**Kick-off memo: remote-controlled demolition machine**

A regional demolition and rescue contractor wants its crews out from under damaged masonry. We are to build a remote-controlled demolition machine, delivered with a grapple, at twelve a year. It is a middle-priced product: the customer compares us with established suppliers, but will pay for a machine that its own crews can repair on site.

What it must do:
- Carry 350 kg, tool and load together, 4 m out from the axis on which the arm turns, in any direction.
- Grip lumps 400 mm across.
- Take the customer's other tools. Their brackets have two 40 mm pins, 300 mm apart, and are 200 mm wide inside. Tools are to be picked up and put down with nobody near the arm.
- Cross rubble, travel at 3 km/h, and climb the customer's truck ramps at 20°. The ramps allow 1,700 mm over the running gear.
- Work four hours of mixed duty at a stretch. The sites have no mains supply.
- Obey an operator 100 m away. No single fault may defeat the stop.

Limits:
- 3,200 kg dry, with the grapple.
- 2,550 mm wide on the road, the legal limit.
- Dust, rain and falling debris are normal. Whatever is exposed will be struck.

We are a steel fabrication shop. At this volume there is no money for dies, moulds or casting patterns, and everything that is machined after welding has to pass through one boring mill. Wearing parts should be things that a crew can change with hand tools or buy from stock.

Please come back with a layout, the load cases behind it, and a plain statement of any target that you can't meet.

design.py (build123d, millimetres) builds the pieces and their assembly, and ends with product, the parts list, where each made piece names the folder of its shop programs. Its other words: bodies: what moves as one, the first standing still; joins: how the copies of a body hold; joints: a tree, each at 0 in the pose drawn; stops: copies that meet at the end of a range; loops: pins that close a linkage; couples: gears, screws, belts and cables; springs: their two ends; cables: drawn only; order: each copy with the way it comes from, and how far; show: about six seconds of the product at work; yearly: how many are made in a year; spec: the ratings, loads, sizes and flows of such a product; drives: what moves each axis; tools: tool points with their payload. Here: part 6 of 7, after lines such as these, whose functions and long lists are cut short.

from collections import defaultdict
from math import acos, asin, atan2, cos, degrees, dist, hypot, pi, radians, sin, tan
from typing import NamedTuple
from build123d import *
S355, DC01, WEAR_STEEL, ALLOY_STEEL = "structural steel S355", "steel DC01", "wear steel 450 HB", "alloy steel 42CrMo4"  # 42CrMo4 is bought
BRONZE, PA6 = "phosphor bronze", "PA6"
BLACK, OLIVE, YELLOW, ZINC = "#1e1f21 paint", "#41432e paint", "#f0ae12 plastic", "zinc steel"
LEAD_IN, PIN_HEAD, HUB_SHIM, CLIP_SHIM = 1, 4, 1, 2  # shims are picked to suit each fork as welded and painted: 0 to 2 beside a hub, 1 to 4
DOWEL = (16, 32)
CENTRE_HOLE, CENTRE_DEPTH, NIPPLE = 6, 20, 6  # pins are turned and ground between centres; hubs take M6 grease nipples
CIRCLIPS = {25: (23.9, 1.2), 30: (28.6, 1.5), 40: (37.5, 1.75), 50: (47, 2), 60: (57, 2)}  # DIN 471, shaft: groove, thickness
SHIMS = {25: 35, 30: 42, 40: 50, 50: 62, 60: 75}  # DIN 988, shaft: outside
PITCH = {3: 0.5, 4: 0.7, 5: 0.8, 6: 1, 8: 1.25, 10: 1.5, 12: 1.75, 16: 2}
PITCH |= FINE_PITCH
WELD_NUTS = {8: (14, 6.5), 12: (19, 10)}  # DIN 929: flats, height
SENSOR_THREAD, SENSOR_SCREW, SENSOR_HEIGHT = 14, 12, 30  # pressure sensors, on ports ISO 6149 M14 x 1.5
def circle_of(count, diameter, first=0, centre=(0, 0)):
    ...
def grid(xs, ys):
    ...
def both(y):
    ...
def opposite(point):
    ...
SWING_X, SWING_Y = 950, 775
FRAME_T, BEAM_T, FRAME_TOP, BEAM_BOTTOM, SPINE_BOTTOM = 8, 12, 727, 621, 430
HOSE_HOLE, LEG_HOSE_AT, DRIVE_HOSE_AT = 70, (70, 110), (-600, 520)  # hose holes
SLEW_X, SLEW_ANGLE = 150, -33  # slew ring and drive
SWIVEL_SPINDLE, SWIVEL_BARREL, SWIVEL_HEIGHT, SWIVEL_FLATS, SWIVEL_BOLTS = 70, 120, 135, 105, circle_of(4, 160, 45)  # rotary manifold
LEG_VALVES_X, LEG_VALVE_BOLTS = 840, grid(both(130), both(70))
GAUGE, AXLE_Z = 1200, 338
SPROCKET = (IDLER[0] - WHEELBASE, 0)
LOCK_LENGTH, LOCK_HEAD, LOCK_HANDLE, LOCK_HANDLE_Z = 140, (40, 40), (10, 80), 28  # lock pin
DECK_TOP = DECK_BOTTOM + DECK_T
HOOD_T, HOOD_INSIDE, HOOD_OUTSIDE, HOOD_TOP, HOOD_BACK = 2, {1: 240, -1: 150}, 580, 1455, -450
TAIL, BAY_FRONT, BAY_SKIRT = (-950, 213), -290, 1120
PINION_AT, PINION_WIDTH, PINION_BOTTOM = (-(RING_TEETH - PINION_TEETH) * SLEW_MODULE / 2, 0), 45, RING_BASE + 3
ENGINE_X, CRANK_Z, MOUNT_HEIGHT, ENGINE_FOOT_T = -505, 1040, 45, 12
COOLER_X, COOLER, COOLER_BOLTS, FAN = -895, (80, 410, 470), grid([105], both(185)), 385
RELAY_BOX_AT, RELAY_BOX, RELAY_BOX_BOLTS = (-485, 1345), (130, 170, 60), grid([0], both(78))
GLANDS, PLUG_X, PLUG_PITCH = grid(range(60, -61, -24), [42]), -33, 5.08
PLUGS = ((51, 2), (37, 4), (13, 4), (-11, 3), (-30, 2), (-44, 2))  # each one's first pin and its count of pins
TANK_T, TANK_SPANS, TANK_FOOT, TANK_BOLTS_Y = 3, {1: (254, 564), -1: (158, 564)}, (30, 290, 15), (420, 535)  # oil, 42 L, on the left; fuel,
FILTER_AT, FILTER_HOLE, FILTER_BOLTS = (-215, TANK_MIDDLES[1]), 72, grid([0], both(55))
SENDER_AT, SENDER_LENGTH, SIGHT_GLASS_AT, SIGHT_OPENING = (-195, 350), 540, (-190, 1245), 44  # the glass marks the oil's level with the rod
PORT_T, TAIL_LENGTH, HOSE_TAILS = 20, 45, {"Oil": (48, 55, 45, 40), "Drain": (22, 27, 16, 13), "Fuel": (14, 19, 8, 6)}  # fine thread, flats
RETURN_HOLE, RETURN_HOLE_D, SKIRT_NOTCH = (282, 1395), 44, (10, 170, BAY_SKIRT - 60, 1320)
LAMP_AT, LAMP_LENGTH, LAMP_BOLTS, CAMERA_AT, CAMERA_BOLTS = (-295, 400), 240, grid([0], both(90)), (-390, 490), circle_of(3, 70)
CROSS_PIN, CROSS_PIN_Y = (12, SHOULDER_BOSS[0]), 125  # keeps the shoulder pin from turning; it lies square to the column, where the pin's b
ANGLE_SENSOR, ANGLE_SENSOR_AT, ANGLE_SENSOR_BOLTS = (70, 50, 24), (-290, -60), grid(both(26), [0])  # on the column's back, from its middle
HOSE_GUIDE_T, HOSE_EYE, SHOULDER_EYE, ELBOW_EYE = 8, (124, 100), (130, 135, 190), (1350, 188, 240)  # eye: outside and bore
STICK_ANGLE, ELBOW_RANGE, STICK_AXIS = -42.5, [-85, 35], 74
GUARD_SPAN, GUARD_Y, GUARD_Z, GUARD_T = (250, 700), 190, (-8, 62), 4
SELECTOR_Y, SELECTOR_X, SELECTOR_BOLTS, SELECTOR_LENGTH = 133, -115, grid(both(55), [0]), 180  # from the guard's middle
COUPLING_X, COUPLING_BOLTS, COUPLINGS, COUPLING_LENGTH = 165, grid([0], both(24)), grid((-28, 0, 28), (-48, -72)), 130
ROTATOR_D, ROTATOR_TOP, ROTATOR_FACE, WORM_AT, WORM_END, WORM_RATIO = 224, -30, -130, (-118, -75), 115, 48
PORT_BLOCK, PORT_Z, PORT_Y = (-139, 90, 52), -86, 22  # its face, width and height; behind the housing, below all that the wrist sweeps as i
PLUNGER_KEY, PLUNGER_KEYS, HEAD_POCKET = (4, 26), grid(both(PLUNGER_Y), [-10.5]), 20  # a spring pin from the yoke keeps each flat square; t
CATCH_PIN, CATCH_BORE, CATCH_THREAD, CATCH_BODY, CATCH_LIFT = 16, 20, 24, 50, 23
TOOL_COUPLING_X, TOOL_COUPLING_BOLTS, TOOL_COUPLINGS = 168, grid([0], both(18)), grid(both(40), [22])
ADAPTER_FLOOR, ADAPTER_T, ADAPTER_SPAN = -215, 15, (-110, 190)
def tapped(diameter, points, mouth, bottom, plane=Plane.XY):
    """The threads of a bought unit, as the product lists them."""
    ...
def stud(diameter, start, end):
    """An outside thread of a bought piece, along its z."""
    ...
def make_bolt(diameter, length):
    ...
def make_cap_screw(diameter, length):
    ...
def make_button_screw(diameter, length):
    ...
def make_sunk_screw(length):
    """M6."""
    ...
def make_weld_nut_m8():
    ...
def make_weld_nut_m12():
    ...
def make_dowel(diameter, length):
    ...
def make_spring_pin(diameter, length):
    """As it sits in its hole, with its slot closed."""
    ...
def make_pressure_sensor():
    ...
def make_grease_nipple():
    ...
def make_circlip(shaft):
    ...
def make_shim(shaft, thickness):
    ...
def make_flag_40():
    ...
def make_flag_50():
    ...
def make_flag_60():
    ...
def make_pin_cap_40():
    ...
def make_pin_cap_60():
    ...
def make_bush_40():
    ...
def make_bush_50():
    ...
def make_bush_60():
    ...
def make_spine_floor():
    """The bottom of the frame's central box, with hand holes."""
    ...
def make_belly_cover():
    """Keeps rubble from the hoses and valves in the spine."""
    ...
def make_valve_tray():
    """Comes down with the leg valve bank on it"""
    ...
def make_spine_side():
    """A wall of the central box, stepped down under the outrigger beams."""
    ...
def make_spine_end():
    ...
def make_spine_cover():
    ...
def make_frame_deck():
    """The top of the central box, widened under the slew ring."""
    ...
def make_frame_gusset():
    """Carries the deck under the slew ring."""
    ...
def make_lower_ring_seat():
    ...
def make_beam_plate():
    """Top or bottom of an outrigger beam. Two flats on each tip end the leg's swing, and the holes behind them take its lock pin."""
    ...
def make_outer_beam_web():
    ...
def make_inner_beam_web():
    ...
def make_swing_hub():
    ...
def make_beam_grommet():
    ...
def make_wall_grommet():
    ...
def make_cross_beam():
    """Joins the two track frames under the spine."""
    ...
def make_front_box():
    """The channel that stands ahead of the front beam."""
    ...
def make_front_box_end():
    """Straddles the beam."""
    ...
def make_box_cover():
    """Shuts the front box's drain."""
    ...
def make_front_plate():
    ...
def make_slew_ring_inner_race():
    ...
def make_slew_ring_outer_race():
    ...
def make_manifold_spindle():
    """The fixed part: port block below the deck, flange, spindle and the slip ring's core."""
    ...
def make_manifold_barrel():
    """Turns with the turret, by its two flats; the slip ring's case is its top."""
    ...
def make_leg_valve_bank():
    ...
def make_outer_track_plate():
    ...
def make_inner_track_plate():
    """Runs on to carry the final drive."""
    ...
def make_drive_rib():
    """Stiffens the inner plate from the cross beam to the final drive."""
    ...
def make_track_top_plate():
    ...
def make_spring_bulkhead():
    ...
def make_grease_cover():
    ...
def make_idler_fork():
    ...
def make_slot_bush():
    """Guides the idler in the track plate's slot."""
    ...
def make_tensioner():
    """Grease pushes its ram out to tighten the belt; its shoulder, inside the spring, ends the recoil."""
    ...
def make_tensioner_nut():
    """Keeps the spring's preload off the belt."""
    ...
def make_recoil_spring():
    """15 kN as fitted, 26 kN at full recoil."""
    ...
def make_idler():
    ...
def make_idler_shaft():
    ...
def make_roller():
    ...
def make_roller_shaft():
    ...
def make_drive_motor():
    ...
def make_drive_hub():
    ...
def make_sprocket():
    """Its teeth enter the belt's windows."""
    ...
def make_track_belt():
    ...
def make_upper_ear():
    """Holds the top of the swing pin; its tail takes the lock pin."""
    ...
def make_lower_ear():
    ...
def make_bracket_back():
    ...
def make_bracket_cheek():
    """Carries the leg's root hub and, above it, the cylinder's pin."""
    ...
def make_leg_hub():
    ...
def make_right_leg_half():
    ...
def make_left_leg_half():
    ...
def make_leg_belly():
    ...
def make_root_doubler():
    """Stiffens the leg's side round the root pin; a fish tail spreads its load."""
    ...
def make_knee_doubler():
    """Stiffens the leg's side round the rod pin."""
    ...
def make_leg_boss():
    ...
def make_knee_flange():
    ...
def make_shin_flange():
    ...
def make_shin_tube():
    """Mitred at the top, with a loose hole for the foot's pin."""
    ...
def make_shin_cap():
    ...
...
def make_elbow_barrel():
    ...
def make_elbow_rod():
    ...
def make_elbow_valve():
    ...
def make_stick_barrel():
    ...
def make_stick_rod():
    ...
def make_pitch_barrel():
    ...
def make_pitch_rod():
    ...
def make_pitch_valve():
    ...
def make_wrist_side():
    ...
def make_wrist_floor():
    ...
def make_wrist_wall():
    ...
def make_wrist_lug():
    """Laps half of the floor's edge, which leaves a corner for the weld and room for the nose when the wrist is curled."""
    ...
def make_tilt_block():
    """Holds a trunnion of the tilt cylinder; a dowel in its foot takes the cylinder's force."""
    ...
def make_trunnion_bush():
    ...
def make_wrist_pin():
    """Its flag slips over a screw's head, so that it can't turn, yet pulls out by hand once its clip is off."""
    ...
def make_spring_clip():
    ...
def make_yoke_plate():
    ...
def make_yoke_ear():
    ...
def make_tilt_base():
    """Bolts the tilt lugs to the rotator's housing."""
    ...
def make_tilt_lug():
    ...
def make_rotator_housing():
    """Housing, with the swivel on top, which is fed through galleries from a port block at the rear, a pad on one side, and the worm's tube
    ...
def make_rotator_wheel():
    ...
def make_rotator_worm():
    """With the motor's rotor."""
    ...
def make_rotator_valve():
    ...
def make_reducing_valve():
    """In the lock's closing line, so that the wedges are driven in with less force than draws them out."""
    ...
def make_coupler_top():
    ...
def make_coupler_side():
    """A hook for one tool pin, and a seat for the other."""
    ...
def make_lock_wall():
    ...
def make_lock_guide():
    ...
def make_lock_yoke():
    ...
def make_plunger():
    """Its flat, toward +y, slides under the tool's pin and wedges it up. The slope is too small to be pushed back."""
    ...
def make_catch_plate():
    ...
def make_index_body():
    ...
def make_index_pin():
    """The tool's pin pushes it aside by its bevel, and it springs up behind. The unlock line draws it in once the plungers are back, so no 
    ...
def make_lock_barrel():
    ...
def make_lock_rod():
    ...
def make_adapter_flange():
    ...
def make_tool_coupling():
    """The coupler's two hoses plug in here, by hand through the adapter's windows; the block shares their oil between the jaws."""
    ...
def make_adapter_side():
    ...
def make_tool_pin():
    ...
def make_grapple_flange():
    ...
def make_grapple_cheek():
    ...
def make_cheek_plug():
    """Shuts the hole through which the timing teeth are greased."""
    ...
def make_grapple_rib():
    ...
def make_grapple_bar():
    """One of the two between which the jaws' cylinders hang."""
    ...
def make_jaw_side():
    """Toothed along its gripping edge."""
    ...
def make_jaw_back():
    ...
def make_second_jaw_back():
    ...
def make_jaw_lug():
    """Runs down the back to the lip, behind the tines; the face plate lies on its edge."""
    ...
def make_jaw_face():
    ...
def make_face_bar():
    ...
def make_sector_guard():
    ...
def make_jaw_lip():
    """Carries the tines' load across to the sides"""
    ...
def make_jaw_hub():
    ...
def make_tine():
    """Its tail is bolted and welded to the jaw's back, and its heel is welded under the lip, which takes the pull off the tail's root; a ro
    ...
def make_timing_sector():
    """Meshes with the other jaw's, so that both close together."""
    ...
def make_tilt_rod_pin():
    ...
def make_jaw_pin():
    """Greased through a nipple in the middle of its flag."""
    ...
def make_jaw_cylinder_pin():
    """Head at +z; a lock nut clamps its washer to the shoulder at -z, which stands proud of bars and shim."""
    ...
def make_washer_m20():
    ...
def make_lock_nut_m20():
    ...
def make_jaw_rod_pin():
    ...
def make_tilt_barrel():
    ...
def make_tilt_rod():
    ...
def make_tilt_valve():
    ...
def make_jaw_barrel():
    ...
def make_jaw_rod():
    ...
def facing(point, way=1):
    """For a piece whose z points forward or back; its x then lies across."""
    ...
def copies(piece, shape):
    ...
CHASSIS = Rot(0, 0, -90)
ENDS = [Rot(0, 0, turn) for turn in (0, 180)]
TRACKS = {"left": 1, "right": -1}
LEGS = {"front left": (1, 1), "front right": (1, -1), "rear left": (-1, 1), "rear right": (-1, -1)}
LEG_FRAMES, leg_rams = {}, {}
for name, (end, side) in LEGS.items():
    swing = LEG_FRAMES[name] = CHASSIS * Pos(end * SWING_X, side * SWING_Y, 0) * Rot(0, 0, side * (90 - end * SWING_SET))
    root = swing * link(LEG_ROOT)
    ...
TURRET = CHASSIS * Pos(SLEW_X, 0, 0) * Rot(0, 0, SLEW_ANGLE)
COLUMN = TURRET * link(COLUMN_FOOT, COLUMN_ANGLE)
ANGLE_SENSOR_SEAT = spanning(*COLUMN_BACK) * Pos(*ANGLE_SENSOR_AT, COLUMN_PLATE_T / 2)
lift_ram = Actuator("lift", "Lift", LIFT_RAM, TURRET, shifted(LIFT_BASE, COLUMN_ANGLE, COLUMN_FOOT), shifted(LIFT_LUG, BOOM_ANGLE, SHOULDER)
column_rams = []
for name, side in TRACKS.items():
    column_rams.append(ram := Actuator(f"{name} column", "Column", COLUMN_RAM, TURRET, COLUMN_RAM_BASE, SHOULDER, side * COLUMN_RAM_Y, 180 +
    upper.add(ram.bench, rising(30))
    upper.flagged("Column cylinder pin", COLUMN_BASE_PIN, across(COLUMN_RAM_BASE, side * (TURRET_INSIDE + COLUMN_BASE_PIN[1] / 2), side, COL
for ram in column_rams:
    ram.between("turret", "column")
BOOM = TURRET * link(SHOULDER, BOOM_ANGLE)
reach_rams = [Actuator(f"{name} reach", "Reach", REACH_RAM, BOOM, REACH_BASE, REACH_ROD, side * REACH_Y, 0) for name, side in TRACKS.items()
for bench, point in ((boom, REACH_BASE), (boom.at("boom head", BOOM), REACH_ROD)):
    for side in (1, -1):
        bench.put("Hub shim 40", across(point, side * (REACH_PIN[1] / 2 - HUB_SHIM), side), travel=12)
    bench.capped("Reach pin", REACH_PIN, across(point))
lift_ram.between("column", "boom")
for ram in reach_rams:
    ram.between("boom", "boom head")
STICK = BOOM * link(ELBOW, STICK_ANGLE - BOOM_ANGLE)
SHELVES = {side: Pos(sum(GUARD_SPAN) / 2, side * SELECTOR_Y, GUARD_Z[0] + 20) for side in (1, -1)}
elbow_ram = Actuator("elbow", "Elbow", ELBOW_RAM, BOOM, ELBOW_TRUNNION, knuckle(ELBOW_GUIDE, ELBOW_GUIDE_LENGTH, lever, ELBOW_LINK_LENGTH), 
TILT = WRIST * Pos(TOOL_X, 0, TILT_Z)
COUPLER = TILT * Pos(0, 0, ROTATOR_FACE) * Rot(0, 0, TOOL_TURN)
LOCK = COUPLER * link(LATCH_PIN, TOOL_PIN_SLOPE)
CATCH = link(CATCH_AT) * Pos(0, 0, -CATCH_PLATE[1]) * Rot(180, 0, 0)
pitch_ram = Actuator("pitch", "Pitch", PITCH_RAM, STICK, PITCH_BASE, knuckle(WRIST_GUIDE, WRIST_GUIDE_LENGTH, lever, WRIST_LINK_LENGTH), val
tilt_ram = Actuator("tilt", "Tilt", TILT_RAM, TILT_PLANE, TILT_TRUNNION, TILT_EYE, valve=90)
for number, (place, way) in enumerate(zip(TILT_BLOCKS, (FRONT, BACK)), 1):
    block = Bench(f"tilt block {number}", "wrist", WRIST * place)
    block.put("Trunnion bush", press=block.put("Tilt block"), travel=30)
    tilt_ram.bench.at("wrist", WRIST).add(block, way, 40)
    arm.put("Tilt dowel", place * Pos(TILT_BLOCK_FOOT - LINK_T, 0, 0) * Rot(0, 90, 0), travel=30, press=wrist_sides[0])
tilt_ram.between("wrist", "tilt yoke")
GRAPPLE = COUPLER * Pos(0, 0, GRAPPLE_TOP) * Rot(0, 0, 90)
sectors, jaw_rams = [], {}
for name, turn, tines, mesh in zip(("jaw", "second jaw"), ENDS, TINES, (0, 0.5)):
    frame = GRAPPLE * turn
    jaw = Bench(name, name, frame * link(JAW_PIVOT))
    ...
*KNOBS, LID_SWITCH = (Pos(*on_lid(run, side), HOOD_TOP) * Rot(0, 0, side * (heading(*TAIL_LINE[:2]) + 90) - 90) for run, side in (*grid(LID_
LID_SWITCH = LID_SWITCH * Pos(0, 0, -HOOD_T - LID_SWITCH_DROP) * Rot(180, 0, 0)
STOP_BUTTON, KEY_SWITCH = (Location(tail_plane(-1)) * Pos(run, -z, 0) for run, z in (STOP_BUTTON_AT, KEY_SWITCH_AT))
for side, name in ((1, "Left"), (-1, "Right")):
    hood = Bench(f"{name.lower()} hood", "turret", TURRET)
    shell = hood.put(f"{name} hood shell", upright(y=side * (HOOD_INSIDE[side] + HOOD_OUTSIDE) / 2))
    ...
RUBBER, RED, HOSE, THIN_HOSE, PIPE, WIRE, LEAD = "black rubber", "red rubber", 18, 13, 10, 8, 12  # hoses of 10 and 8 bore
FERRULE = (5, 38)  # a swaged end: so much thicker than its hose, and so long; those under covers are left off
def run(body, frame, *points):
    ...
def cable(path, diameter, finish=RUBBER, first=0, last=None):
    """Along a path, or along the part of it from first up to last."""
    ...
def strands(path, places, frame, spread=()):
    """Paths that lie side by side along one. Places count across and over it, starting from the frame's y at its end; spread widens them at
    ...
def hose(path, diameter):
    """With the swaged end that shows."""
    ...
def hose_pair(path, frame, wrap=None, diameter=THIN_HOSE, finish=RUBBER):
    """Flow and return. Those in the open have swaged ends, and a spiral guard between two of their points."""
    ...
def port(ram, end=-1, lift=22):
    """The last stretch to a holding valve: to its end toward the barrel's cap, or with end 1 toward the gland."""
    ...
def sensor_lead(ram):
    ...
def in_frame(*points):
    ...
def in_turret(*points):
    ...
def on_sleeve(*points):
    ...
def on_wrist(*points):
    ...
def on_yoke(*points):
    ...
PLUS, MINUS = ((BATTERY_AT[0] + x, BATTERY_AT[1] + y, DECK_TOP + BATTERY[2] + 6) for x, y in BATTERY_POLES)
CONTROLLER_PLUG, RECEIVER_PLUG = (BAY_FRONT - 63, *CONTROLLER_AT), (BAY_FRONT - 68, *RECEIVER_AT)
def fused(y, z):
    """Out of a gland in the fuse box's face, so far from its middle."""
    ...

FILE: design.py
cable(fused(10, -55) + in_turret((-470, -430, 1115), PLUS), LEAD, RED)
cable(fused(-25, -55) + in_turret((-470, -490, 1110), MINUS), WIRE)
cable(in_turret(MINUS, (-548, -455, 1075), (-600, -380, 1060), (-618, -320, 1040)), LEAD)  # earth
cable(fused(35, -40) + in_turret((-470, -410, 1140), (-600, -380, 1130), (-680, -260, 1115), (-660, -100, 1110), (-645, -40, 1110)), LEAD, RED)  # starter
cable(fused(35, -20) + in_turret((-470, -405, 1160), (-605, -375, 1150), (-690, -255, 1140), (-668, -100, 1135), (-655, -40, 1135)), 5, RED)  # its solenoid
cable(fused(35, 0) + in_turret((-410, -380, 1160), (-395, -310, 1155), (-385, -260, 1160)), LEAD, RED)  # alternator
cable(fused(35, 55) + in_turret((-430, -400, 1270), (-450, -345, 1325), (-450, -320, 1328)), 6, RED)  # glow plugs
FAN_MOTOR = (COOLER_X + COOLER[0] / 2 + 60, -30, DECK_TOP + COOLER[2] / 2)
for z, colour in ((0, RED), (-12, RUBBER)):
    cable(fused(10, z) + in_turret((-480, -425, 1185 + z), (-630, -375, 1180 + z), (-745, -200, 1140 + z), (-770, -60, 1095 + z), (*FAN_MOTOR[:2], FAN_MOTOR[2] + z)), WIRE, colour)
cable(in_turret(CONTROLLER_PLUG, (-400, -365, 1195), (-500, -395, 1200), (-630, -365, 1197), (-745, -190, 1155), (-770, -50, 1110), (*FAN_MOTOR[:2], FAN_MOTOR[2] + 14)), 5)  # fan speed, oil temperature
cable(fused(30, 30) + in_turret((-392, -400, 1195), CONTROLLER_PLUG), LEAD)  # the controller's supply, the key's signals and the relays' coils
cable(fused(-15, 45) + in_turret((-500, -455, 1260), (-630, -345, 1310)) + run("turret", TURRET * KEY_SWITCH, (0, 0, -80), (0, 0, -44)), 6)
cable(in_turret(CONTROLLER_PLUG, (-385, -335, 1215), (-398, -290, 1262), (-392, -270, 1282)), WIRE)  # engine speed, oil pressure, coolant temperature
ACROSS_BAY = [(-335, -290, 1390), (-320, -220, 1422), (-320, 0, 1425), (-325, 200, 1425)]
TO_LID_SWITCH = run("turret", TURRET * LID_SWITCH, (0, 0, 65), (0, 0, 40))
cable(TO_LID_SWITCH[::-1] + in_turret((-600, -385, 1335)) + run("turret", TURRET * STOP_BUTTON, (0, 0, -70), (0, 0, -44)), 6)
RELAY_CABLES = [in_turret((-365, -385, 1395), (-385, -430, 1310)) + fused(5, 60)[::-1],
                in_turret((-420, -375, 1365), (-530, -385, 1345)) + TO_LID_SWITCH,
                in_turret((-325, -320, 1375), (-335, 0, 1412), (-345, 200, 1436), (-385, 320, 1436), (-392, 385, 1400), RECEIVER_PLUG),
                in_turret((-355, -370, 1310), (-378, -362, 1230), CONTROLLER_PLUG),
                in_turret((-340, -300, 1335), (-350, 0, 1390), (-350, 200, 1365), (-335, 276, 1335)),
                in_turret((-355, -330, 1295), (-405, -270, 1300))]
relay_box = TURRET * facing((BAY_FRONT, *RELAY_BOX_AT), -1)
for (y, z), (first, pins), onward in zip(GLANDS, PLUGS, RELAY_CABLES):
    wall, middle = -RELAY_BOX[0] / 2, first - (pins - 1) * PLUG_PITCH / 2
    cable(run("turret", relay_box, (PLUG_X, middle, 26), (PLUG_X - 6, (middle + y) / 2, z), (wall + 10, y, z), (wall - 20, y, z)) + onward, 6)
LOOM = in_turret(CONTROLLER_PLUG, (-378, -340, 1215), (-362, -320, 1295))
cable(LOOM + in_turret(*ACROSS_BAY, (-370, 300, 1420), (-385, 355, 1395), (RECEIVER_PLUG[0], 375, RECEIVER_PLUG[2])), WIRE)
cable(LOOM + in_turret((-312, -250, 1400), (-308, 0, 1405), (-310, 200, 1390), (-325, 276, 1325)), WIRE)
cable(LOOM + in_turret((-340, -275, 1385), (-345, -190, 1415), (-400, 150, 1420), (-455, 380, 1330), (-485, 400, 1150)), 5)
cable(LOOM + in_turret((-328, -270, 1375), (-325, -200, 1408), (-328, 0, 1412), (-320, 220, 1408), (-305, 272, 1410), (BAY_FRONT, RETURN_HOLE[0] - 6, RETURN_HOLE[1] + 13), (-250, 305, 1410),
                       (FILTER_AT[0] - 12, FILTER_AT[1] - 30, 1392), (FILTER_AT[0], FILTER_AT[1] - 12, 1374)), 4)  # oil level switch
cable(LOOM + in_turret((-335, -260, 1370), (-300, -232, 1425), (-255, -262, 1441), (-225, -320, 1442), (SENDER_AT[0] - 13, -SENDER_AT[1], 1440)), 4)  # fuel level
cable(run("turret", TURRET * AERIAL, (0, 0, -16), (0, 0, -35)) + in_turret((-385, -200, 1410), (-375, 0, 1428), (-378, 250, 1428), (-398, 370, 1415), (-385, 425, 1395), (RECEIVER_PLUG[0], 425, RECEIVER_PLUG[2])), 5)
for x, y in (LAMP_AT, CAMERA_AT):
    cable(LOOM + in_turret((-385, 25 - y, 1380), (x - 12, -y, 1440), (x, -y, HOOD_TOP)), 5)
    cable(LOOM + in_turret((-345, -280, 1390), (-360, -100, 1436), (-360, 250, 1436), (x - 15, y - 40, 1438), (x, y, HOOD_TOP)), 5)

# ---------------------------------------------------------------- From the arm valve bank's underside to slew motor, manifold, column and lift cylinders


def from_below(x, y, z):
    return in_turret((x, y, 1185), (x, y - 8, z + 100), (x + 8, y - 90, z + 8))


hose_pair(from_below(-310, 285, 1000) + in_turret((-255, 120, 1000), (PINION_AT[0], 48, 1020)), TURRET * Rot(0, 0, 90))
hose_pair(from_below(-310, 325, 925) + in_turret((-190, 185, 905), (-40, 185, 915), (60, 185, 1020), (92, 200, 1170), (170, 238, 1250)) + port(column_rams[0], lift=10), column_rams[0].valve)
hose_pair(from_below(-345, 325, 960) + in_turret((-322, 60, 965), (-305, -60, 985), (-235, -126, 1015), (-90, -131, 1045), (10, -180, 1050), (120, -245, 1040), (255, -250, 1060), (295, -235, 1190))
          + port(column_rams[1]), column_rams[1].valve, (7, None))
hose_pair(from_below(-345, 365, 925) + in_turret((-322, 100, 925), (-295, -40, 915), (-200, -88, 880), (-70, -78, 873), (90, -50, 885), (220, 0, 910), (340, 55, 925), (385, 65, 1010), (340, 55, 1110),
                                                 (268, 30, 1235)) + port(lift_ram, lift=14), lift_ram.valve, (8, 13), HOSE)
TO_MANIFOLD = from_below(-330, 410, 985) + in_turret((-312, 232, 965), (-268, 150, 935), (-188, 82, 900), (-80, 68, 874), (-25, 42, 868))
hose_pair(TO_MANIFOLD, TURRET, diameter=HOSE)
MANIFOLD_TOP = FRAME_TOP + SWIVEL_HEIGHT
LOAD_SIGNAL, MOTOR_DRAIN = strands(TO_MANIFOLD, grid(both(7), [HOSE]), TURRET)
cable(LOAD_SIGNAL[:-2] + in_turret((-105, 46, 888), (-58, 18, 882), (-46, 10, MANIFOLD_TOP)), PIPE)
cable(in_turret((ENGINE_X + 58, 350, 1010), (-400, 335, 1005)) + MOTOR_DRAIN[2:-1] + in_turret((-20, 68, 896), (12, 50, 888), (18, 43, MANIFOLD_TOP)), THIN_HOSE)
TO_TROUGH = in_turret(CONTROLLER_PLUG, (-370, -340, 1150), (-340, -275, 1060), (-318, -190, 955))
cable(TO_TROUGH + in_turret((-278, -120, 905), (-190, -85, 872), (-80, -55, 862), (-15, -30, 880)), WIRE)
cable(TO_TROUGH[:3] + in_turret((-315, -170, 1040), (-260, -105, 1060), (-170, -70, 1050)) + run("column", COLUMN * ANGLE_SENSOR_SEAT, (-90, 0, 20), (-ANGLE_SENSOR[0] / 2, 0, 14)), 5)
for ram, side, across_trough in zip(column_rams, (1, -1), ([(-312, -60, 1075), (-290, 150, 1075), (-255, 215, 1062), (-130, 230, 1060), (0, 230, 1060), (100, 230, 1075)], [(-240, -130, 1045), (-90, -135, 1075), (10, -185, 1080)])):
    cable(TO_TROUGH[:3] + in_turret((-315, -170, 1055), *across_trough, (150, side * 250, 1110), (215, side * 275, 1300)) + sensor_lead(ram), 5)

# ---------------------------------------------------------------- Frame: manifold, leg valve bank, legs and final drives
BANK_END, BANK_TOP = LEG_VALVES_X - 150, SPINE_BOTTOM + 90
hose_pair(in_frame((SLEW_X + 60, 0, 655), (350, 0, 630), (540, 0, 505), (BANK_END, 0, 480)), CHASSIS, diameter=HOSE)
hose_pair(in_frame((SLEW_X + 60, 0, 685), (360, 0, 660), (550, 0, 535), (BANK_END, 0, 505)), CHASSIS, diameter=PIPE)  # load signal and case drain
cable(in_frame((SLEW_X, 0, 617), (260, 30, 560), (520, 50, 480), (BANK_END, 50, 470)), WIRE)
for side in TRACKS.values():
    to_drive = in_frame((BANK_END + 40, side * 55, BANK_TOP), (BANK_END + 36, side * 58, 555), (630, side * 85, 590), (300, side * 130, 500), (-430, side * 70, 510), (-575, side * 110, 520), (-600, side * 177, 520), (-625, side * 245, 508),
                        (-700, side * 300, 425), (SPROCKET[0], side * 370, 350), (SPROCKET[0], side * 452, AXLE_Z))
    for strand, diameter in zip(strands(to_drive, grid(both(9.5), both(8)), CHASSIS * Rot(0, 0, 90)), (HOSE, PIPE, HOSE, PIPE)):  # flow and return, case drain and speed signal
        cable(strand, diameter)
for name, (end, side) in LEGS.items():
    x, y = end * (SWING_X + LEG_HOSE_AT[0]), side * LEG_HOSE_AT[1]
    inside = [(940, side * 55, BANK_TOP), (975, side * 80, 570)] if end > 0 else [(800, side * 55, BANK_TOP), (760, side * 70, 580), (600, side * 110, 630), (150, side * 130, 590), (-500, side * 120, 590), (-900, y, 545)]
    outside = [(x, y, 630), (x, y, 720), (end * 1055, side * 170, 768), (end * 1115, side * 265, 795), (end * 1135, side * 350, 868), (end * 1130, side * 465, 800), (end * 1105, side * 590, 775),
               (end * 1050, side * 715, 860)]
    to_leg = in_frame(*inside, *outside) + run(f"{name} bracket", LEG_FRAMES[name], (120, 0, 925), (235, 0, 890)) + port(leg_rams[name])
    hose_pair(to_leg, leg_rams[name].valve, (len(inside) + 1, None))
    cable(strands(to_leg, [(0, 11)], leg_rams[name].valve)[0][:-1] + sensor_lead(leg_rams[name]), 5)

# ---------------------------------------------------------------- Up the column, along the boom and over the elbow
BUNDLE, THIN_BUNDLE = 84, 56
SELECTOR_BACK, SELECTOR_PORTS = (sum(GUARD_SPAN) / 2 + SELECTOR_X + way * SELECTOR_LENGTH / 2 for way in (-1, 1))
LEFT_TRUNK = (in_turret((-332, 265, 1232), (-330, 175, 1205), (-326, 140, 1110), (-255, 165, 1015), (-120, 185, 1005), (-25, 185, 1110))
              + run("column", TURRET, (-55, 180, 1250), (-101, 175, 1421), (-133, 175, 1567), (-125, 175, 1725), (-5, 172, 1900))
              + run("boom", BOOM, (-45, 150, 125), SHOULDER_EYE, (265, 205, 115), (420, 222, -50), (629, 222, -205), (833, 220, -268), (1017, 210, -237))
              + run("boom head", BOOM, (1113, 205, -127), (1185, 205, 20), (1255, 190, 175), ELBOW_EYE, (1455, 172, 285), (1590, 165, 272))
              + run("stick", STICK, (-10, 158, 120))
              + on_sleeve((170, 152, 150), (300, 150, 198), (428, 150, 232), (555, 160, 255), (675, 170, 232), (765, 162, 160), (735, 142, 78), (610, 133, 56), (SELECTOR_PORTS, 133, 48)))
lines = strands(LEFT_TRUNK, [(0, 0), *circle_of(6, 2 * HOSE + 6, 30)], STICK, spread=(9, 10, 19, 23))
cable(lines[0], WIRE)
for line in (lines[2], lines[5]):
    cable(line, HOSE)
    cable(line, HOSE + FERRULE[0], ZINC, 22, 24)  # a union, at which the stick's hoses come off
for line, y in ((lines[1], 10), (lines[6], -10)):
    hose(line[:19] + run("boom head", BOOM, (1125, 195 + y, 20), (1060, 175 + y, 150), (975 - y, 138 + y, 225), (940 - y, 72, 250), (950, 22 + y, 285)) + strands(port(elbow_ram, lift=10), [(y, 0)], elbow_ram.valve)[0][1:], HOSE)
for line, y in ((lines[3], 7), (lines[4], -7)):
    hose(line[:13] + run("boom", BOOM, (270, 128 + y, 172), (420, 130 + y, 148)) + strands(port(reach_rams[0]), [(y, 0)], reach_rams[0].valve)[0], THIN_HOSE)
for first, last in ((5, 9), (12, 19), (27, 32)):
    cable(LEFT_TRUNK, BUNDLE, YELLOW, first, last)

# Both trunks dip to the column's foot before they climb, so that the column's swing takes little hose.
RIGHT_TRUNK = (in_turret((-332, 265, 1295), (-328, 150, 1282), (-285, 120, 1245), (-240, 122, 1160), (-198, 62, 1116), (-170, 0, 1190))
               + run("column", TURRET, (-114, 10, 1400), (-135, 20, 1610), (-90, -25, 1800), (40, -120, 1985))
               + run("boom", BOOM, (0, -128, 172), opposite(SHOULDER_EYE), (250, -170, 150), (345, -210, 55), (491, -210, -85), (660, -215, -235), (910, -215, -334), (1161, -215, -258))
               + run("boom head", BOOM, (1275, -215, -120), (1262, -205, 50), (1275, -188, 180), opposite(ELBOW_EYE), (1470, -170, 275), (1595, -165, 255))
               + run("stick", STICK, (-10, -158, 120))
               + on_sleeve((170, -152, 135), (380, -152, 175), (590, -160, 195), (725, -170, 178), (790, -160, 115), (735, -140, 55), (610, -133, 48), (SELECTOR_PORTS, -133, 48)))
lines = strands(RIGHT_TRUNK, circle_of(5, 32), STICK)
cable(lines[0], WIRE)
for line in (lines[1], lines[4]):
    cable(line, HOSE)
for line, y in ((lines[2], 7), (lines[3], -7)):
    hose(line[:12] + run("boom", BOOM, (270, y - 128, 172), (420, y - 130, 148)) + strands(port(reach_rams[1]), [(y, 0)], reach_rams[1].valve)[0], THIN_HOSE)
for first, last in ((5, 9), (12, 20)):
    cable(RIGHT_TRUNK, THIN_BUNDLE, YELLOW, first, last)

# ---------------------------------------------------------------- From the selector blocks to stick, wrist and grapple


def coupling(side, column, end):
    """Between a column's two couplings, at their rear or front end, and a little further on."""
    return run("stick sleeve", STICK * SHELVES[side], *((COUPLING_X + end * (COUPLING_LENGTH / 2 + more), 28 * column, -62) for more in (0, 50)))


UPRIGHT_PAIR = Rot(90, 0, 0)
for side, column_at in ((1, -1), (1, 1), *grid([-1], (-1, 0, 1))):
    y = side * SELECTOR_Y + 24 * column_at
    hose_pair(on_sleeve((SELECTOR_BACK, y, 45), (228, y, 25), (235, y, -50), (340, y, -105), (450, y, -65)) + coupling(side, column_at, -1)[::-1], STICK * UPRIGHT_PAIR, diameter=PIPE, finish=ZINC)
hose_pair(coupling(1, -1, 1) + on_sleeve((850, 125, -25), (886, 122, 45), (886, 85, STICK_AXIS), (886, 36, STICK_AXIS)), STICK * Rot(0, 0, 90), diameter=PIPE, finish=ZINC)
hose_pair(on_sleeve((332, 104, 80), (322, 112, 160), (320, 85, 260), (400, 30, 335), (490, 5, 362)) + port(pitch_ram), pitch_ram.valve, (1, 6))
hose_pair(coupling(1, 1, 1) + on_sleeve((975, 190, -90), (1120, 215, -100), (1180, 230, -10)) + on_wrist((-30, 262, 80), (40, 290, 200), (135, 295, 265)) + port(tilt_ram, lift=30), tilt_ram.valve, (1, None))
# Nothing runs between yoke and wrist, which close on each other as it tilts: the motor's hoses pass below the worm, the others end at the port block.
MOTOR_PORTS = (WORM_END + 80, WORM_AT[0], WORM_AT[1] + 95)
hose_pair(coupling(-1, -1, 1) + on_sleeve((885, -165, -80), (1010, -180, -185))
          + on_yoke((-400, -215, -170), (-250, -235, -300), (-90, -280, -300), (60, -280, -190), (165, -255, -50), (195, -225, 60), (195, -165, 110), (195, -120, 70), MOTOR_PORTS), TILT * Rot(0, 0, 90), (1, -2))
TO_JAWS = coupling(-1, 0, 1) + on_sleeve((885, -125, -78), (1020, -110, -180)) + on_yoke((-440, -150, -110), (-335, -125, -150), (-262, -PORT_Y - 25, -100), (-195, -PORT_Y, PORT_Z), (PORT_BLOCK[0], -PORT_Y, PORT_Z))
TO_LOCK = coupling(-1, 1, 1) + on_sleeve((875, -80, -80), (1000, -45, -185)) + on_yoke((-455, -85, -125), (-345, -55, -175), (-265, PORT_Y - 12, -104), (-195, PORT_Y, PORT_Z), (PORT_BLOCK[0], PORT_Y, PORT_Z))
for path in (TO_JAWS, TO_LOCK):
    hose_pair(path, TILT, (1, -1))
cable(on_sleeve((SELECTOR_PORTS, -100, 25), (690, -95, 25), (730, -100, -15)) + strands(TO_LOCK, [(0, 13)], TILT)[0][1:], 5)  # the lock switch, through the rotator's slip ring
cable(run("coupler", COUPLER, (12, 0, 0), (22, 0, -40), (55, 0, -62), (62, 0, -79)), 5)
hose_pair(run("coupler", COUPLER, (0, 0, 0), (5, 0, -45), (30, 0, -72), (42, 0, -82)), COUPLER, diameter=6, finish=ZINC)
cable(run("coupler", COUPLER, (8, -14, 0), (30, -12, -34), (90, -10, -34), (113, -10, -60), (128, -6, -102)) + run("coupler", LOCK * CATCH, (-45, 0, CATCH_BODY - 12), (-14, 0, CATCH_BODY - 12)), 6, ZINC)  # from the unlock line
for y, z in TOOL_COUPLINGS:
    side, z = y / abs(y), ADAPTER_FLOOR + z
    cable(run("coupler", COUPLER, (0, side * 18, 0), (6, side * 24, -36), (34, side * 56, -66), (44, side * 60, -120), (36, side * 52, -168), (56, y, z), (TOOL_COUPLING_X - 75, y, z)), PIPE)
for turn, side, ram in zip(ENDS, (1, -1), jaw_rams.values()):
    hose_pair(run("coupler", COUPLER, (TOOL_COUPLING_X - 15, side * 12, -195), (70, side * 12, -195), (12, side * 8, -202)) + run("coupler", GRAPPLE * turn, (7, 0, -15), (45, 0, -75))
              + run(ram.bodies[0], ram.frame, (75, 0, -37)), GRAPPLE, diameter=PIPE)

if __name__ == "__main__":
    assembly = Compound(children=[
        *copies("Weld nut M8", make_weld_nut_m8()),  # Weld nut M8
        *copies("Weld nut M12", make_weld_nut_m12()),  # Weld nut M12
        *copies("Grease nipple", make_grease_nipple()),  # Grease nipple
        *copies("Flag 40", make_flag_40()),  # Flag 40
        *copies("Flag 50", make_flag_50()),  # Flag 50
        *copies("Flag 60", make_flag_60()),  # Flag 60
        *copies("Pin cap 40", make_pin_cap_40()),  # Pin cap 40
        *copies("Pin cap 60", make_pin_cap_60()),  # Pin cap 60
        *copies("Bush 40", make_bush_40()),  # Bush 40
        *copies("Bush 50", make_bush_50()),  # Bush 50
        *copies("Bush 60", make_bush_60()),  # Bush 60
        *copies("Spine floor", make_spine_floor()),  # Spine floor
        *copies("Belly cover", make_belly_cover()),  # Belly cover
        *copies("Valve tray", make_valve_tray()),  # Valve tray
        *copies("Spine side", make_spine_side()),  # Spine side
        *copies("Spine end", make_spine_end()),  # Spine end
        *copies("Spine cover", make_spine_cover()),  # Spine cover
        *copies("Frame deck", make_frame_deck()),  # Frame deck
        *copies("Frame gusset", make_frame_gusset()),  # Frame gusset
        *copies("Lower ring seat", make_lower_ring_seat()),  # Lower ring seat
        *copies("Beam plate", make_beam_plate()),  # Beam plate
        *copies("Outer beam web", make_outer_beam_web()),  # Outer beam web
        *copies("Inner beam web", make_inner_beam_web()),  # Inner beam web
        *copies("Swing hub", make_swing_hub()),  # Swing hub
        *copies("Beam grommet", make_beam_grommet()),  # Beam grommet
        *copies("Wall grommet", make_wall_grommet()),  # Wall grommet
        *copies("Cross beam", make_cross_beam()),  # Cross beam
        *copies("Front box", make_front_box()),  # Front box
        *copies("Front box end", make_front_box_end()),  # Front box end
        *copies("Box cover", make_box_cover()),  # Box cover
        *copies("Front plate", make_front_plate()),  # Front plate
        *copies("Slew ring inner race", make_slew_ring_inner_race()),  # Slew ring inner race
        *copies("Slew ring outer race", make_slew_ring_outer_race()),  # Slew ring outer race
        *copies("Manifold spindle", make_manifold_spindle()),  # Manifold spindle
        *copies("Manifold barrel", make_manifold_barrel()),  # Manifold barrel
        *copies("Leg valve bank", make_leg_valve_bank()),  # Leg valve bank
        *copies("Outer track plate", make_outer_track_plate()),  # Outer track plate
        *copies("Inner track plate", make_inner_track_plate()),  # Inner track plate
        *copies("Drive rib", make_drive_rib()),  # Drive rib
        *copies("Track top plate", make_track_top_plate()),  # Track top plate
        *copies("Spring bulkhead", make_spring_bulkhead()),  # Spring bulkhead
        *copies("Grease cover", make_grease_cover()),  # Grease cover
        *copies("Idler fork", make_idler_fork()),  # Idler fork
        *copies("Slot bush", make_slot_bush()),  # Slot bush
        *copies("Tensioner", make_tensioner()),  # Tensioner
        *copies("Tensioner nut", make_tensioner_nut()),  # Tensioner nut
        *copies("Recoil spring", make_recoil_spring()),  # Recoil spring
        *copies("Idler", make_idler()),  # Idler
        *copies("Idler shaft", make_idler_shaft()),  # Idler shaft
        *copies("Roller", make_roller()),  # Roller
        *copies("Roller shaft", make_roller_shaft()),  # Roller shaft
        *copies("Drive motor", make_drive_motor()),  # Drive motor
        *copies("Drive hub", make_drive_hub()),  # Drive hub
        *copies("Sprocket", make_sprocket()),  # Sprocket
        *copies("Track belt", make_track_belt()),  # Track belt
        *copies("Upper ear", make_upper_ear()),  # Upper ear
        *copies("Lower ear", make_lower_ear()),  # Lower ear
        *copies("Bracket back", make_bracket_back()),  # Bracket back
        *copies("Bracket cheek", make_bracket_cheek()),  # Bracket cheek
        *copies("Leg hub", make_leg_hub()),  # Leg hub
        *copies("Right leg half", make_right_leg_half()),  # Right leg half
        *copies("Left leg half", make_left_leg_half()),  # Left leg half
        *copies("Leg belly", make_leg_belly()),  # Leg belly
        *copies("Root doubler", make_root_doubler()),  # Root doubler
        *copies("Knee doubler", make_knee_doubler()),  # Knee doubler
        *copies("Leg boss", make_leg_boss()),  # Leg boss
        *copies("Knee flange", make_knee_flange()),  # Knee flange
        *copies("Shin flange", make_shin_flange()),  # Shin flange
        *copies("Shin tube", make_shin_tube()),  # Shin tube
        *copies("Shin cap", make_shin_cap()),  # Shin cap
        *copies("Shin gusset", make_shin_gusset()),  # Shin gusset
        *copies("Foot pad", make_foot_pad()),  # Foot pad
        *copies("Foot lug", make_foot_lug()),  # Foot lug
        *copies("Foot web", make_foot_web()),  # Foot web
        *copies("Swing pin", make_swing_pin()),  # Swing pin
        *copies("Bracket pin", make_bracket_pin()),  # Bracket pin
        *copies("Leg pin", make_leg_pin()),  # Leg pin
        *copies("Foot pin", make_foot_pin()),  # Foot pin
        *copies("Swing lock pin", make_swing_lock_pin()),  # Swing lock pin
        *copies("Lock pin handle", make_dowel(*LOCK_HANDLE)),  # Lock pin handle
        *copies("Leg barrel", make_leg_barrel()),  # Leg barrel
        *copies("Leg rod", make_leg_rod()),  # Leg rod
        *copies("Leg valve", make_leg_valve()),  # Leg valve
        *copies("Pressure sensor", make_pressure_sensor()),  # Pressure sensor
        *copies("Upper ring seat", make_upper_ring_seat()),  # Upper ring seat
        *copies("Turret deck", make_turret_deck()),  # Turret deck
        *copies("Service plug", make_service_plug()),  # Service plug
        *copies("Manifold seal", make_manifold_seal()),  # Manifold seal
        *copies("Deck rib", make_deck_rib()),  # Deck rib
        *copies("Turret cheek", make_turret_cheek()),  # Turret cheek
        *copies("Turret lug", make_turret_lug()),  # Turret lug
        *copies("Turret rib", make_turret_rib()),  # Turret rib
        *copies("Equipment wall", make_equipment_wall()),  # Equipment wall
        *copies("Hood tab", make_hood_tab()),  # Hood tab
        *copies("Torque fork", make_torque_fork()),  # Torque fork
        *copies("Slew motor", make_slew_motor()),  # Slew motor
        *copies("Slew motor shaft", make_slew_motor_shaft()),  # Slew motor shaft
        *copies("Slew pinion", make_slew_pinion()),  # Slew pinion
        *copies("Pinion washer", make_pinion_washer()),  # Pinion washer
        *copies("Engine mount", make_engine_mount()),  # Engine mount
        *copies("Engine", make_engine()),  # Engine
        *copies("Silencer", make_silencer()),  # Silencer
        *copies("Air cleaner", make_air_cleaner()),  # Air cleaner

        *copies("Pump", make_pump()),  # Pump
        *copies("Cooler", make_cooler()),  # Cooler
        *copies("Header tank", make_header_tank()),  # Header tank
        *copies("Fill coupling", make_fill_coupling()),  # Fill coupling
        *copies("Arm valve bank", make_arm_valve_bank()),  # Arm valve bank
        *copies("Controller", make_controller()),  # Controller
        *copies("Receiver", make_receiver()),  # Receiver
        *copies("Fuse box", make_fuse_box()),  # Fuse box
        *copies("Relay box", make_relay_box()),  # Relay box
        *copies("Relay box lid", make_relay_box_lid()),  # Relay box lid
        *copies("Relay board", make_relay_board()),  # Relay board
        *copies("Battery", make_battery()),  # Battery
        *copies("Battery stop", make_battery_stop()),  # Battery stop
        *copies("Battery strap", make_battery_strap()),  # Battery strap
        *copies("Oil tank shell", make_oil_tank_shell()),  # Oil tank shell
        *copies("Oil tank end", make_oil_tank_end()),  # Oil tank end
        *copies("Oil tank gauge end", make_oil_tank_gauge_end()),  # Oil tank gauge end
        *copies("Oil tank floor", make_oil_tank_floor()),  # Oil tank floor
        *copies("Tank baffle", make_tank_baffle()),  # Tank baffle
        *copies("Fuel tank shell", make_fuel_tank_shell()),  # Fuel tank shell
        *copies("Fuel tank end", make_fuel_tank_end()),  # Fuel tank end
        *copies("Fuel tank floor", make_fuel_tank_floor()),  # Fuel tank floor
        *copies("Tank foot", make_tank_foot()),  # Tank foot
        *copies("Filter pad", make_filter_pad()),  # Filter pad
        *copies("Filler pad", make_filler_pad()),  # Filler pad
        *copies("Return filter", make_return_filter()),  # Return filter
        *copies("Fuel filler", make_fuel_filler()),  # Fuel filler
        *copies("Oil port", make_oil_port()),  # Oil port
        *copies("Drain port", make_drain_port()),  # Drain port
        *copies("Fuel port", make_fuel_port()),  # Fuel port
        *copies("Oil hose tail", make_oil_hose_tail()),  # Oil hose tail
        *copies("Drain hose tail", make_drain_hose_tail()),  # Drain hose tail
        *copies("Fuel hose tail", make_fuel_hose_tail()),  # Fuel hose tail
        *copies("Drain plug", make_drain_plug()),  # Drain plug
        *copies("Sight glass", make_sight_glass()),  # Sight glass
        *copies("Fuel sender", make_fuel_sender()),  # Fuel sender
        *copies("Left hood shell", make_left_hood_shell()),  # Left hood shell
        *copies("Left hood side", make_left_hood_side()),  # Left hood side
        *copies("Hatch", make_hatch()),  # Hatch
        *copies("Clinch nut", make_clinch_nut()),  # Clinch nut
        *copies("Left hood inner wall", make_left_hood_inner_wall()),  # Left hood inner wall
        *copies("Right hood shell", make_right_hood_shell()),  # Right hood shell
        *copies("Right hood side", make_right_hood_side()),  # Right hood side
        *copies("Right hood inner wall", make_right_hood_inner_wall()),  # Right hood inner wall
        *copies("Engine cover wall", make_engine_cover_wall()),  # Engine cover wall
        *copies("Engine cover top", make_engine_cover_top()),  # Engine cover top
        *copies("Window edging", make_window_edging()),  # Window edging
        *copies("Star knob", make_star_knob()),  # Star knob
        *copies("Return grommet", make_return_grommet()),  # Return grommet
        *copies("Stop button", make_stop_button()),  # Stop button
        *copies("Key switch", make_key_switch()),  # Key switch
        *copies("Panel nut", make_panel_nut()),  # Panel nut
        *copies("Switch tab", make_switch_tab()),  # Switch tab
        *copies("Lid switch", make_lid_switch()),  # Lid switch
        *copies("Aerial", make_aerial()),  # Aerial
        *copies("Lamp bar", make_lamp_bar()),  # Lamp bar
        *copies("Lamp lens", make_lamp_lens()),  # Lamp lens
        *copies("Lamp connector", make_lamp_connector()),  # Lamp connector
        *copies("Camera base", make_camera_base()),  # Camera base
        *copies("Camera head", make_camera_head()),  # Camera head
        *copies("Column side", make_column_side()),  # Column side
        *copies("Column back", make_column_back()),  # Column back
        *copies("Angle sensor", make_angle_sensor()),  # Angle sensor
        *copies("Column front", make_column_front()),  # Column front
        *copies("Column hub", make_column_hub()),  # Column hub
        *copies("Shoulder boss", make_shoulder_boss()),  # Shoulder boss
        *copies("Outer boom tube", make_outer_boom_tube()),  # Outer boom tube
        *copies("Inner boom tube", make_inner_boom_tube()),  # Inner boom tube
        *copies("Mouth collar", make_mouth_collar()),  # Mouth collar
        *copies("Pad keeper", make_pad_keeper()),  # Pad keeper
        *copies("Mouth pad", make_mouth_pad()),  # Mouth pad
        *copies("Tail pad", make_tail_pad()),  # Tail pad
        *copies("Boom cheek", make_boom_cheek()),  # Boom cheek
        *copies("Boom hub", make_boom_hub()),  # Boom hub
        *copies("Head bulkhead", make_head_bulkhead()),  # Head bulkhead
        *copies("Head cheek", make_head_cheek()),  # Head cheek
        *copies("Trunnion doubler", make_trunnion_doubler()),  # Trunnion doubler
        *copies("Head belly", make_head_belly()),  # Head belly
        *copies("Shoulder hose guide", make_shoulder_hose_guide()),  # Shoulder hose guide
        *copies("Elbow hose guide", make_elbow_hose_guide()),  # Elbow hose guide
        *copies("Eye liner", make_eye_liner()),  # Eye liner
        *copies("Link hub", make_link_hub()),  # Link hub
        *copies("Elbow guide link", make_elbow_guide_link()),  # Elbow guide link
        *copies("Wrist guide link", make_wrist_guide_link()),  # Wrist guide link
        *copies("Elbow link", make_elbow_link()),  # Elbow link
        *copies("Wrist link", make_wrist_link()),  # Wrist link
        *copies("Link tie", make_link_tie()),  # Link tie
        *copies("Elbow link boss", make_elbow_link_boss()),  # Elbow link boss
        *copies("Wrist link boss", make_wrist_link_boss()),  # Wrist link boss
        *copies("Lever hub", make_lever_hub()),  # Lever hub
        *copies("Link bush", make_link_bush()),  # Link bush
        *copies("Link bush 50", make_link_bush_50()),  # Link bush 50
        *copies("Inner stick tube", make_inner_stick_tube()),  # Inner stick tube
        *copies("Outer stick tube", make_outer_stick_tube()),  # Outer stick tube
        *copies("Stick cheek", make_stick_cheek()),  # Stick cheek
        *copies("Elbow hub", make_elbow_hub()),  # Elbow hub
        *copies("Nose cheek", make_nose_cheek()),  # Nose cheek
        *copies("Nose top", make_nose_top()),  # Nose top
        *copies("Nose belly", make_nose_belly()),  # Nose belly
        *copies("Pitch ear", make_pitch_ear()),  # Pitch ear
        *copies("Selector guard", make_selector_guard()),  # Selector guard
        *copies("Selector block", make_selector_block()),  # Selector block
        *copies("Coupling block", make_coupling_block()),  # Coupling block
        *copies("Column foot pin", make_column_foot_pin()),  # Column foot pin
        *copies("Column cylinder pin", make_column_cylinder_pin()),  # Column cylinder pin
        *copies("Shoulder pin", make_shoulder_pin()),  # Shoulder pin
        *copies("Cross pin", make_spring_pin(*CROSS_PIN)),  # Cross pin
        *copies("Lift base pin", make_lift_base_pin()),  # Lift base pin
        *copies("Lift rod pin", make_lift_rod_pin()),  # Lift rod pin
        *copies("Reach pin", make_reach_pin()),  # Reach pin
        *copies("Elbow pin", make_elbow_pin()),  # Elbow pin
        *copies("Stub pin", make_stub_pin()),  # Stub pin
        *copies("Link pin", make_link_pin()),  # Link pin
        *copies("Knuckle pin", make_knuckle_pin()),  # Knuckle pin
        *copies("Lever pin", make_lever_pin()),  # Lever pin
        *copies("Stick base pin", make_stick_base_pin()),  # Stick base pin
        *copies("Stick rod pin", make_stick_rod_pin()),  # Stick rod pin
        *copies("Pitch base pin", make_pitch_base_pin()),  # Pitch base pin
        *copies("Column barrel", make_column_barrel()),  # Column barrel
        *copies("Column rod", make_column_rod()),  # Column rod
        *copies("Column valve", make_column_valve()),  # Column valve
        *copies("Lift barrel", make_lift_barrel()),  # Lift barrel
        *copies("Lift rod", make_lift_rod()),  # Lift rod
        *copies("Lift valve", make_lift_valve()),  # Lift valve
        *copies("Reach barrel", make_reach_barrel()),  # Reach barrel
        *copies("Reach rod", make_reach_rod()),  # Reach rod
        *copies("Reach valve", make_reach_valve()),  # Reach valve
        *copies("Elbow barrel", make_elbow_barrel()),  # Elbow barrel
        *copies("Elbow rod", make_elbow_rod()),  # Elbow rod
        *copies("Elbow valve", make_elbow_valve()),  # Elbow valve
        *copies("Stick barrel", make_stick_barrel()),  # Stick barrel
        *copies("Stick rod", make_stick_rod()),  # Stick rod
        *copies("Pitch barrel", make_pitch_barrel()),  # Pitch barrel
        *copies("Pitch rod", make_pitch_rod()),  # Pitch rod
        *copies("Pitch valve", make_pitch_valve()),  # Pitch valve
        *copies("Wrist side", make_wrist_side()),  # Wrist side
        *copies("Wrist floor", make_wrist_floor()),  # Wrist floor
        *copies("Wrist wall", make_wrist_wall()),  # Wrist wall
        *copies("Wrist lug", make_wrist_lug()),  # Wrist lug
        *copies("Tilt block", make_tilt_block()),  # Tilt block
        *copies("Trunnion bush", make_trunnion_bush()),  # Trunnion bush
        *copies("Tilt dowel", make_dowel(*DOWEL)),  # Tilt dowel
        *copies("Wrist pin", make_wrist_pin()),  # Wrist pin
        *copies("Spring clip", make_spring_clip()),  # Spring clip
        *copies("Yoke plate", make_yoke_plate()),  # Yoke plate
        *copies("Yoke ear", make_yoke_ear()),  # Yoke ear
        *copies("Tilt base", make_tilt_base()),  # Tilt base
        *copies("Tilt lug", make_tilt_lug()),  # Tilt lug
        *copies("Rotator housing", make_rotator_housing()),  # Rotator housing
        *copies("Rotator wheel", make_rotator_wheel()),  # Rotator wheel
        *copies("Rotator worm", make_rotator_worm()),  # Rotator worm
        *copies("Rotator valve", make_rotator_valve()),  # Rotator valve
        *copies("Reducing valve", make_reducing_valve()),  # Reducing valve
        *copies("Flange dowel", make_dowel(*DOWEL)),  # Flange dowel
        *copies("Coupler top", make_coupler_top()),  # Coupler top
        *copies("Coupler side", make_coupler_side()),  # Coupler side
        *copies("Lock wall", make_lock_wall()),  # Lock wall
        *copies("Lock guide", make_lock_guide()),  # Lock guide
        *copies("Lock yoke", make_lock_yoke()),  # Lock yoke
        *copies("Plunger", make_plunger()),  # Plunger
        *copies("Plunger key", make_spring_pin(*PLUNGER_KEY)),  # Plunger key
        *copies("Catch plate", make_catch_plate()),  # Catch plate
        *copies("Index body", make_index_body()),  # Index body
        *copies("Index pin", make_index_pin()),  # Index pin
        *copies("Lock barrel", make_lock_barrel()),  # Lock barrel
        *copies("Lock rod", make_lock_rod()),  # Lock rod
        *copies("Adapter flange", make_adapter_flange()),  # Adapter flange
        *copies("Adapter side", make_adapter_side()),  # Adapter side
        *copies("Tool coupling", make_tool_coupling()),  # Tool coupling
        *copies("Tool pin", make_tool_pin()),  # Tool pin
        *copies("Grapple flange", make_grapple_flange()),  # Grapple flange
        *copies("Grapple cheek", make_grapple_cheek()),  # Grapple cheek
        *copies("Cheek plug", make_cheek_plug()),  # Cheek plug
        *copies("Grapple rib", make_grapple_rib()),  # Grapple rib
        *copies("Grapple bar", make_grapple_bar()),  # Grapple bar
        *copies("Jaw side", make_jaw_side()),  # Jaw side
        *copies("Jaw back", make_jaw_back()),  # Jaw back
        *copies("Second jaw back", make_second_jaw_back()),  # Second jaw back
        *copies("Jaw lug", make_jaw_lug()),  # Jaw lug
        *copies("Jaw lip", make_jaw_lip()),  # Jaw lip
        *copies("Jaw face", make_jaw_face()),  # Jaw face
        *copies("Face bar", make_face_bar()),  # Face bar
        *copies("Jaw hub", make_jaw_hub()),  # Jaw hub
        *copies("Tine", make_tine()),  # Tine
        *copies("Timing sector", make_timing_sector()),  # Timing sector
        *copies("Sector guard", make_sector_guard()),  # Sector guard
        *copies("Tilt rod pin", make_tilt_rod_pin()),  # Tilt rod pin
        *copies("Jaw pin", make_jaw_pin()),  # Jaw pin
        *copies("Jaw cylinder pin", make_jaw_cylinder_pin()),  # Jaw cylinder pin
        *copies("Jaw rod pin", make_jaw_rod_pin()),  # Jaw rod pin
        *copies("Tilt barrel", make_tilt_barrel()),  # Tilt barrel
        *copies("Tilt rod", make_tilt_rod()),  # Tilt rod
        *copies("Tilt valve", make_tilt_valve()),  # Tilt valve
        *copies("Jaw barrel", make_jaw_barrel()),  # Jaw barrel
        *copies("Jaw rod", make_jaw_rod()),  # Jaw rod
        *copies("Bolt M6x12", make_bolt(6, 12)),  # Bolt M6x12
        *copies("Bolt M6x16", make_bolt(6, 16)),  # Bolt M6x16
        *copies("Bolt M8x12", make_bolt(8, 12)),  # Bolt M8x12
        *copies("Bolt M8x16", make_bolt(8, 16)),  # Bolt M8x16
        *copies("Bolt M10x20", make_bolt(10, 20)),  # Bolt M10x20
        *copies("Bolt M10x25", make_bolt(10, 25)),  # Bolt M10x25
        *copies("Bolt M12x25", make_bolt(12, 25)),  # Bolt M12x25
        *copies("Bolt M12x30", make_bolt(12, 30)),  # Bolt M12x30
        *copies("Bolt M12x40", make_bolt(12, 40)),  # Bolt M12x40
        *copies("Washer M20", make_washer_m20()),  # Washer M20
        *copies("Lock nut M20", make_lock_nut_m20()),  # Lock nut M20
        *copies("Bolt M16x35", make_bolt(16, 35)),  # Bolt M16x35
        *copies("Bolt M16x45", make_bolt(16, 45)),  # Bolt M16x45
        *copies("Button screw M6x8", make_button_screw(6, 8)),  # Button screw M6x8
        *copies("Button screw M6x10", make_button_screw(6, 10)),  # Button screw M6x10
        *copies("Button screw M8x12", make_button_screw(8, 12)),  # Button screw M8x12
        *copies("Button screw M8x16", make_button_screw(8, 16)),  # Button screw M8x16
        *copies("Button screw M10x16", make_button_screw(10, 16)),  # Button screw M10x16
        *copies("Button screw M10x30", make_button_screw(10, 30)),  # Button screw M10x30
        *copies("Sunk screw M6x16", make_sunk_screw(16)),  # Sunk screw M6x16
        *copies("Cap screw M3x8", make_cap_screw(3, 8)),  # Cap screw M3x8
        *copies("Cap screw M4x12", make_cap_screw(4, 12)),  # Cap screw M4x12
        *copies("Cap screw M5x10", make_cap_screw(5, 10)),  # Cap screw M5x10
        *copies("Cap screw M6x12", make_cap_screw(6, 12)),  # Cap screw M6x12
        *copies("Cap screw M6x35", make_cap_screw(6, 35)),  # Cap screw M6x35
        *copies("Cap screw M6x55", make_cap_screw(6, 55)),  # Cap screw M6x55
        *copies("Cap screw M6x60", make_cap_screw(6, 60)),  # Cap screw M6x60
        *copies("Cap screw M6x70", make_cap_screw(6, 70)),  # Cap screw M6x70
        *copies("Cap screw M6x80", make_cap_screw(6, 80)),  # Cap screw M6x80
        *copies("Cap screw M8x20", make_cap_screw(8, 20)),  # Cap screw M8x20
        *copies("Cap screw M8x25", make_cap_screw(8, 25)),  # Cap screw M8x25
        *copies("Cap screw M8x100", make_cap_screw(8, 100)),  # Cap screw M8x100
        *copies("Cap screw M10x25", make_cap_screw(10, 25)),  # Cap screw M10x25
        *copies("Cap screw M10x30", make_cap_screw(10, 30)),  # Cap screw M10x30
        *copies("Cap screw M12x25", make_cap_screw(12, 25)),  # Cap screw M12x25
        *copies("Cap screw M12x30", make_cap_screw(12, 30)),  # Cap screw M12x30
        *copies("Cap screw M12x35", make_cap_screw(12, 35)),  # Cap screw M12x35
        *copies("Cap screw M12x40", make_cap_screw(12, 40)),  # Cap screw M12x40
        *copies("Cap screw M12x130", make_cap_screw(12, 130)),  # Cap screw M12x130
        *copies("Cap screw M16x40", make_cap_screw(16, 40)),  # Cap screw M16x40
        *copies("Cap screw M16x60", make_cap_screw(16, 60)),  # Cap screw M16x60
        *copies("Cap screw M16x70", make_cap_screw(16, 70)),  # Cap screw M16x70
        *copies("Circlip 25", make_circlip(25)),  # Circlip 25
        *copies("Circlip 30", make_circlip(30)),  # Circlip 30
        *copies("Circlip 40", make_circlip(40)),  # Circlip 40
        *copies("Circlip 50", make_circlip(50)),  # Circlip 50
        *copies("Shim 25", make_shim(25, CLIP_SHIM)),  # Shim 25
        *copies("Shim 30", make_shim(30, CLIP_SHIM)),  # Shim 30
        *copies("Shim 40", make_shim(40, CLIP_SHIM)),  # Shim 40
        *copies("Shim 50", make_shim(50, CLIP_SHIM)),  # Shim 50
        *copies("Hub shim 30", make_shim(30, HUB_SHIM)),  # Hub shim 30
        *copies("Hub shim 40", make_shim(40, HUB_SHIM)),  # Hub shim 40
        *copies("Hub shim 50", make_shim(50, HUB_SHIM)),  # Hub shim 50
        *copies("Hub shim 60", make_shim(60, HUB_SHIM)),  # Hub shim 60
    ])

def made(folder, material, finish, **more):
    return {"folder": folder, "material": material, "finish": finish, **more}


def bought(name, finish, kilograms, material="steel", **more):
    return {"bought": name, "finish": finish, "material": material, "grams": round(1000 * kilograms), **more}


def circlip(shaft):
    return bought(f"circlip DIN 471 {shaft} x {CIRCLIPS[shaft][1]}", "blackened steel", shaft ** 2 / 250000, "spring steel", flexible=True)


def shim(shaft, thickness):
    return bought(f"shim ring DIN 988 {shaft} x {SHIMS[shaft]} x {thickness}", ZINC, 6.2e-6 * thickness * (SHIMS[shaft] ** 2 - shaft ** 2))


def nipple_thread(ram, end):
    return tapped(NIPPLE, [(0, 0)], 0, -10, ram.nipple(end))


def sensor_thread(ram):
    return tapped(SENSOR_THREAD, [(0, 0)], 0, -SENSOR_SCREW - 3, ram.sensor)


def weld_in_boss(kind, kilograms):
    thread = HOSE_TAILS[kind][0]
    return bought(f"weld-in boss M{thread} x {PITCH[thread]}, bare", "steel", kilograms, threads=tapped(thread, [(0, 0)], *both(PORT_T / 2)))


def bought_tail(kind, kilograms):
    thread, _, barb, _ = HOSE_TAILS[kind]
    return bought(f"hose tail {barb}, M{thread} x {PITCH[thread]}, with bonded seal and hose clamp", ZINC, kilograms, threads=stud(thread, 0, -PORT_T - TANK_T))


def ram_name(ram, use):
    return f"hydraulic cylinder {ram.bore}/{ram.rod} x {ram.stroke}, 25 MPa, bushed eyes, {use}"


product = {
    "name": "Remote-controlled demolition machine",
    "yearly": 12,
    "pieces": {
        "Weld nut M8": bought("hexagon weld nut DIN 929 M8, bare", BLACK, 0.006, threads=tapped(8, [(0, 0)], 0, WELD_NUTS[8][1])),
        "Weld nut M12": bought("hexagon weld nut DIN 929 M12, bare", BLACK, 0.014, threads=tapped(12, [(0, 0)], 0, WELD_NUTS[12][1])),
        "Grease nipple": bought("grease nipple DIN 71412 A M6", ZINC, 0.003, threads=stud(NIPPLE, 0, -6)),
        "Flag 40": made("flag_40", S355, ZINC),
        "Flag 50": made("flag_50", S355, ZINC),
        "Flag 60": made("flag_60", S355, ZINC),
        "Pin cap 40": made("pin_cap_40", S355, ZINC),
        "Pin cap 60": made("pin_cap_60", S355, ZINC),
        "Bush 40": made("bush_40", BRONZE, "bronze"),
        "Bush 50": made("bush_50", BRONZE, "bronze"),
        "Bush 60": made("bush_60", BRONZE, "bronze"),
        "Spine floor": made("spine_floor", S355, BLACK),
        "Belly cover": made("belly_cover", S355, BLACK),
        "Valve tray": made("valve_tray", S355, BLACK),
        "Spine side": made("spine_side", S355, BLACK),
        "Spine end": made("spine_end", S355, BLACK),
        "Spine cover": made("spine_cover", S355, BLACK),
        "Frame deck": made("frame_deck", S355, BLACK),
        "Frame gusset": made("frame_gusset", S355, BLACK),
        "Lower ring seat": made("lower_ring_seat", S355, BLACK),
        "Beam plate": made("beam_plate", S355, BLACK),
        "Outer beam web": made("outer_beam_web", S355, BLACK),
        "Inner beam web": made("inner_beam_web", S355, BLACK),
        "Swing hub": made("swing_hub", S355, BLACK),
        "Beam grommet": bought("rubber sleeve grommet, hole 70, grip 106", "black rubber", 0.14, "rubber NBR"),
        "Wall grommet": bought("rubber grommet, hole 70, grip 6", "black rubber", 0.03, "rubber NBR"),
        "Cross beam": made("cross_beam", S355, BLACK),
        "Front box": made("front_box", S355, BLACK),
        "Front box end": made("front_box_end", S355, BLACK),
        "Box cover": made("box_cover", S355, BLACK),
        "Front plate": made("front_plate", S355, OLIVE),
        "Slew ring inner race": bought("slewing ring bearing 720, four-point, 86 inner teeth of module 6, with lip seals", "steel", 28),
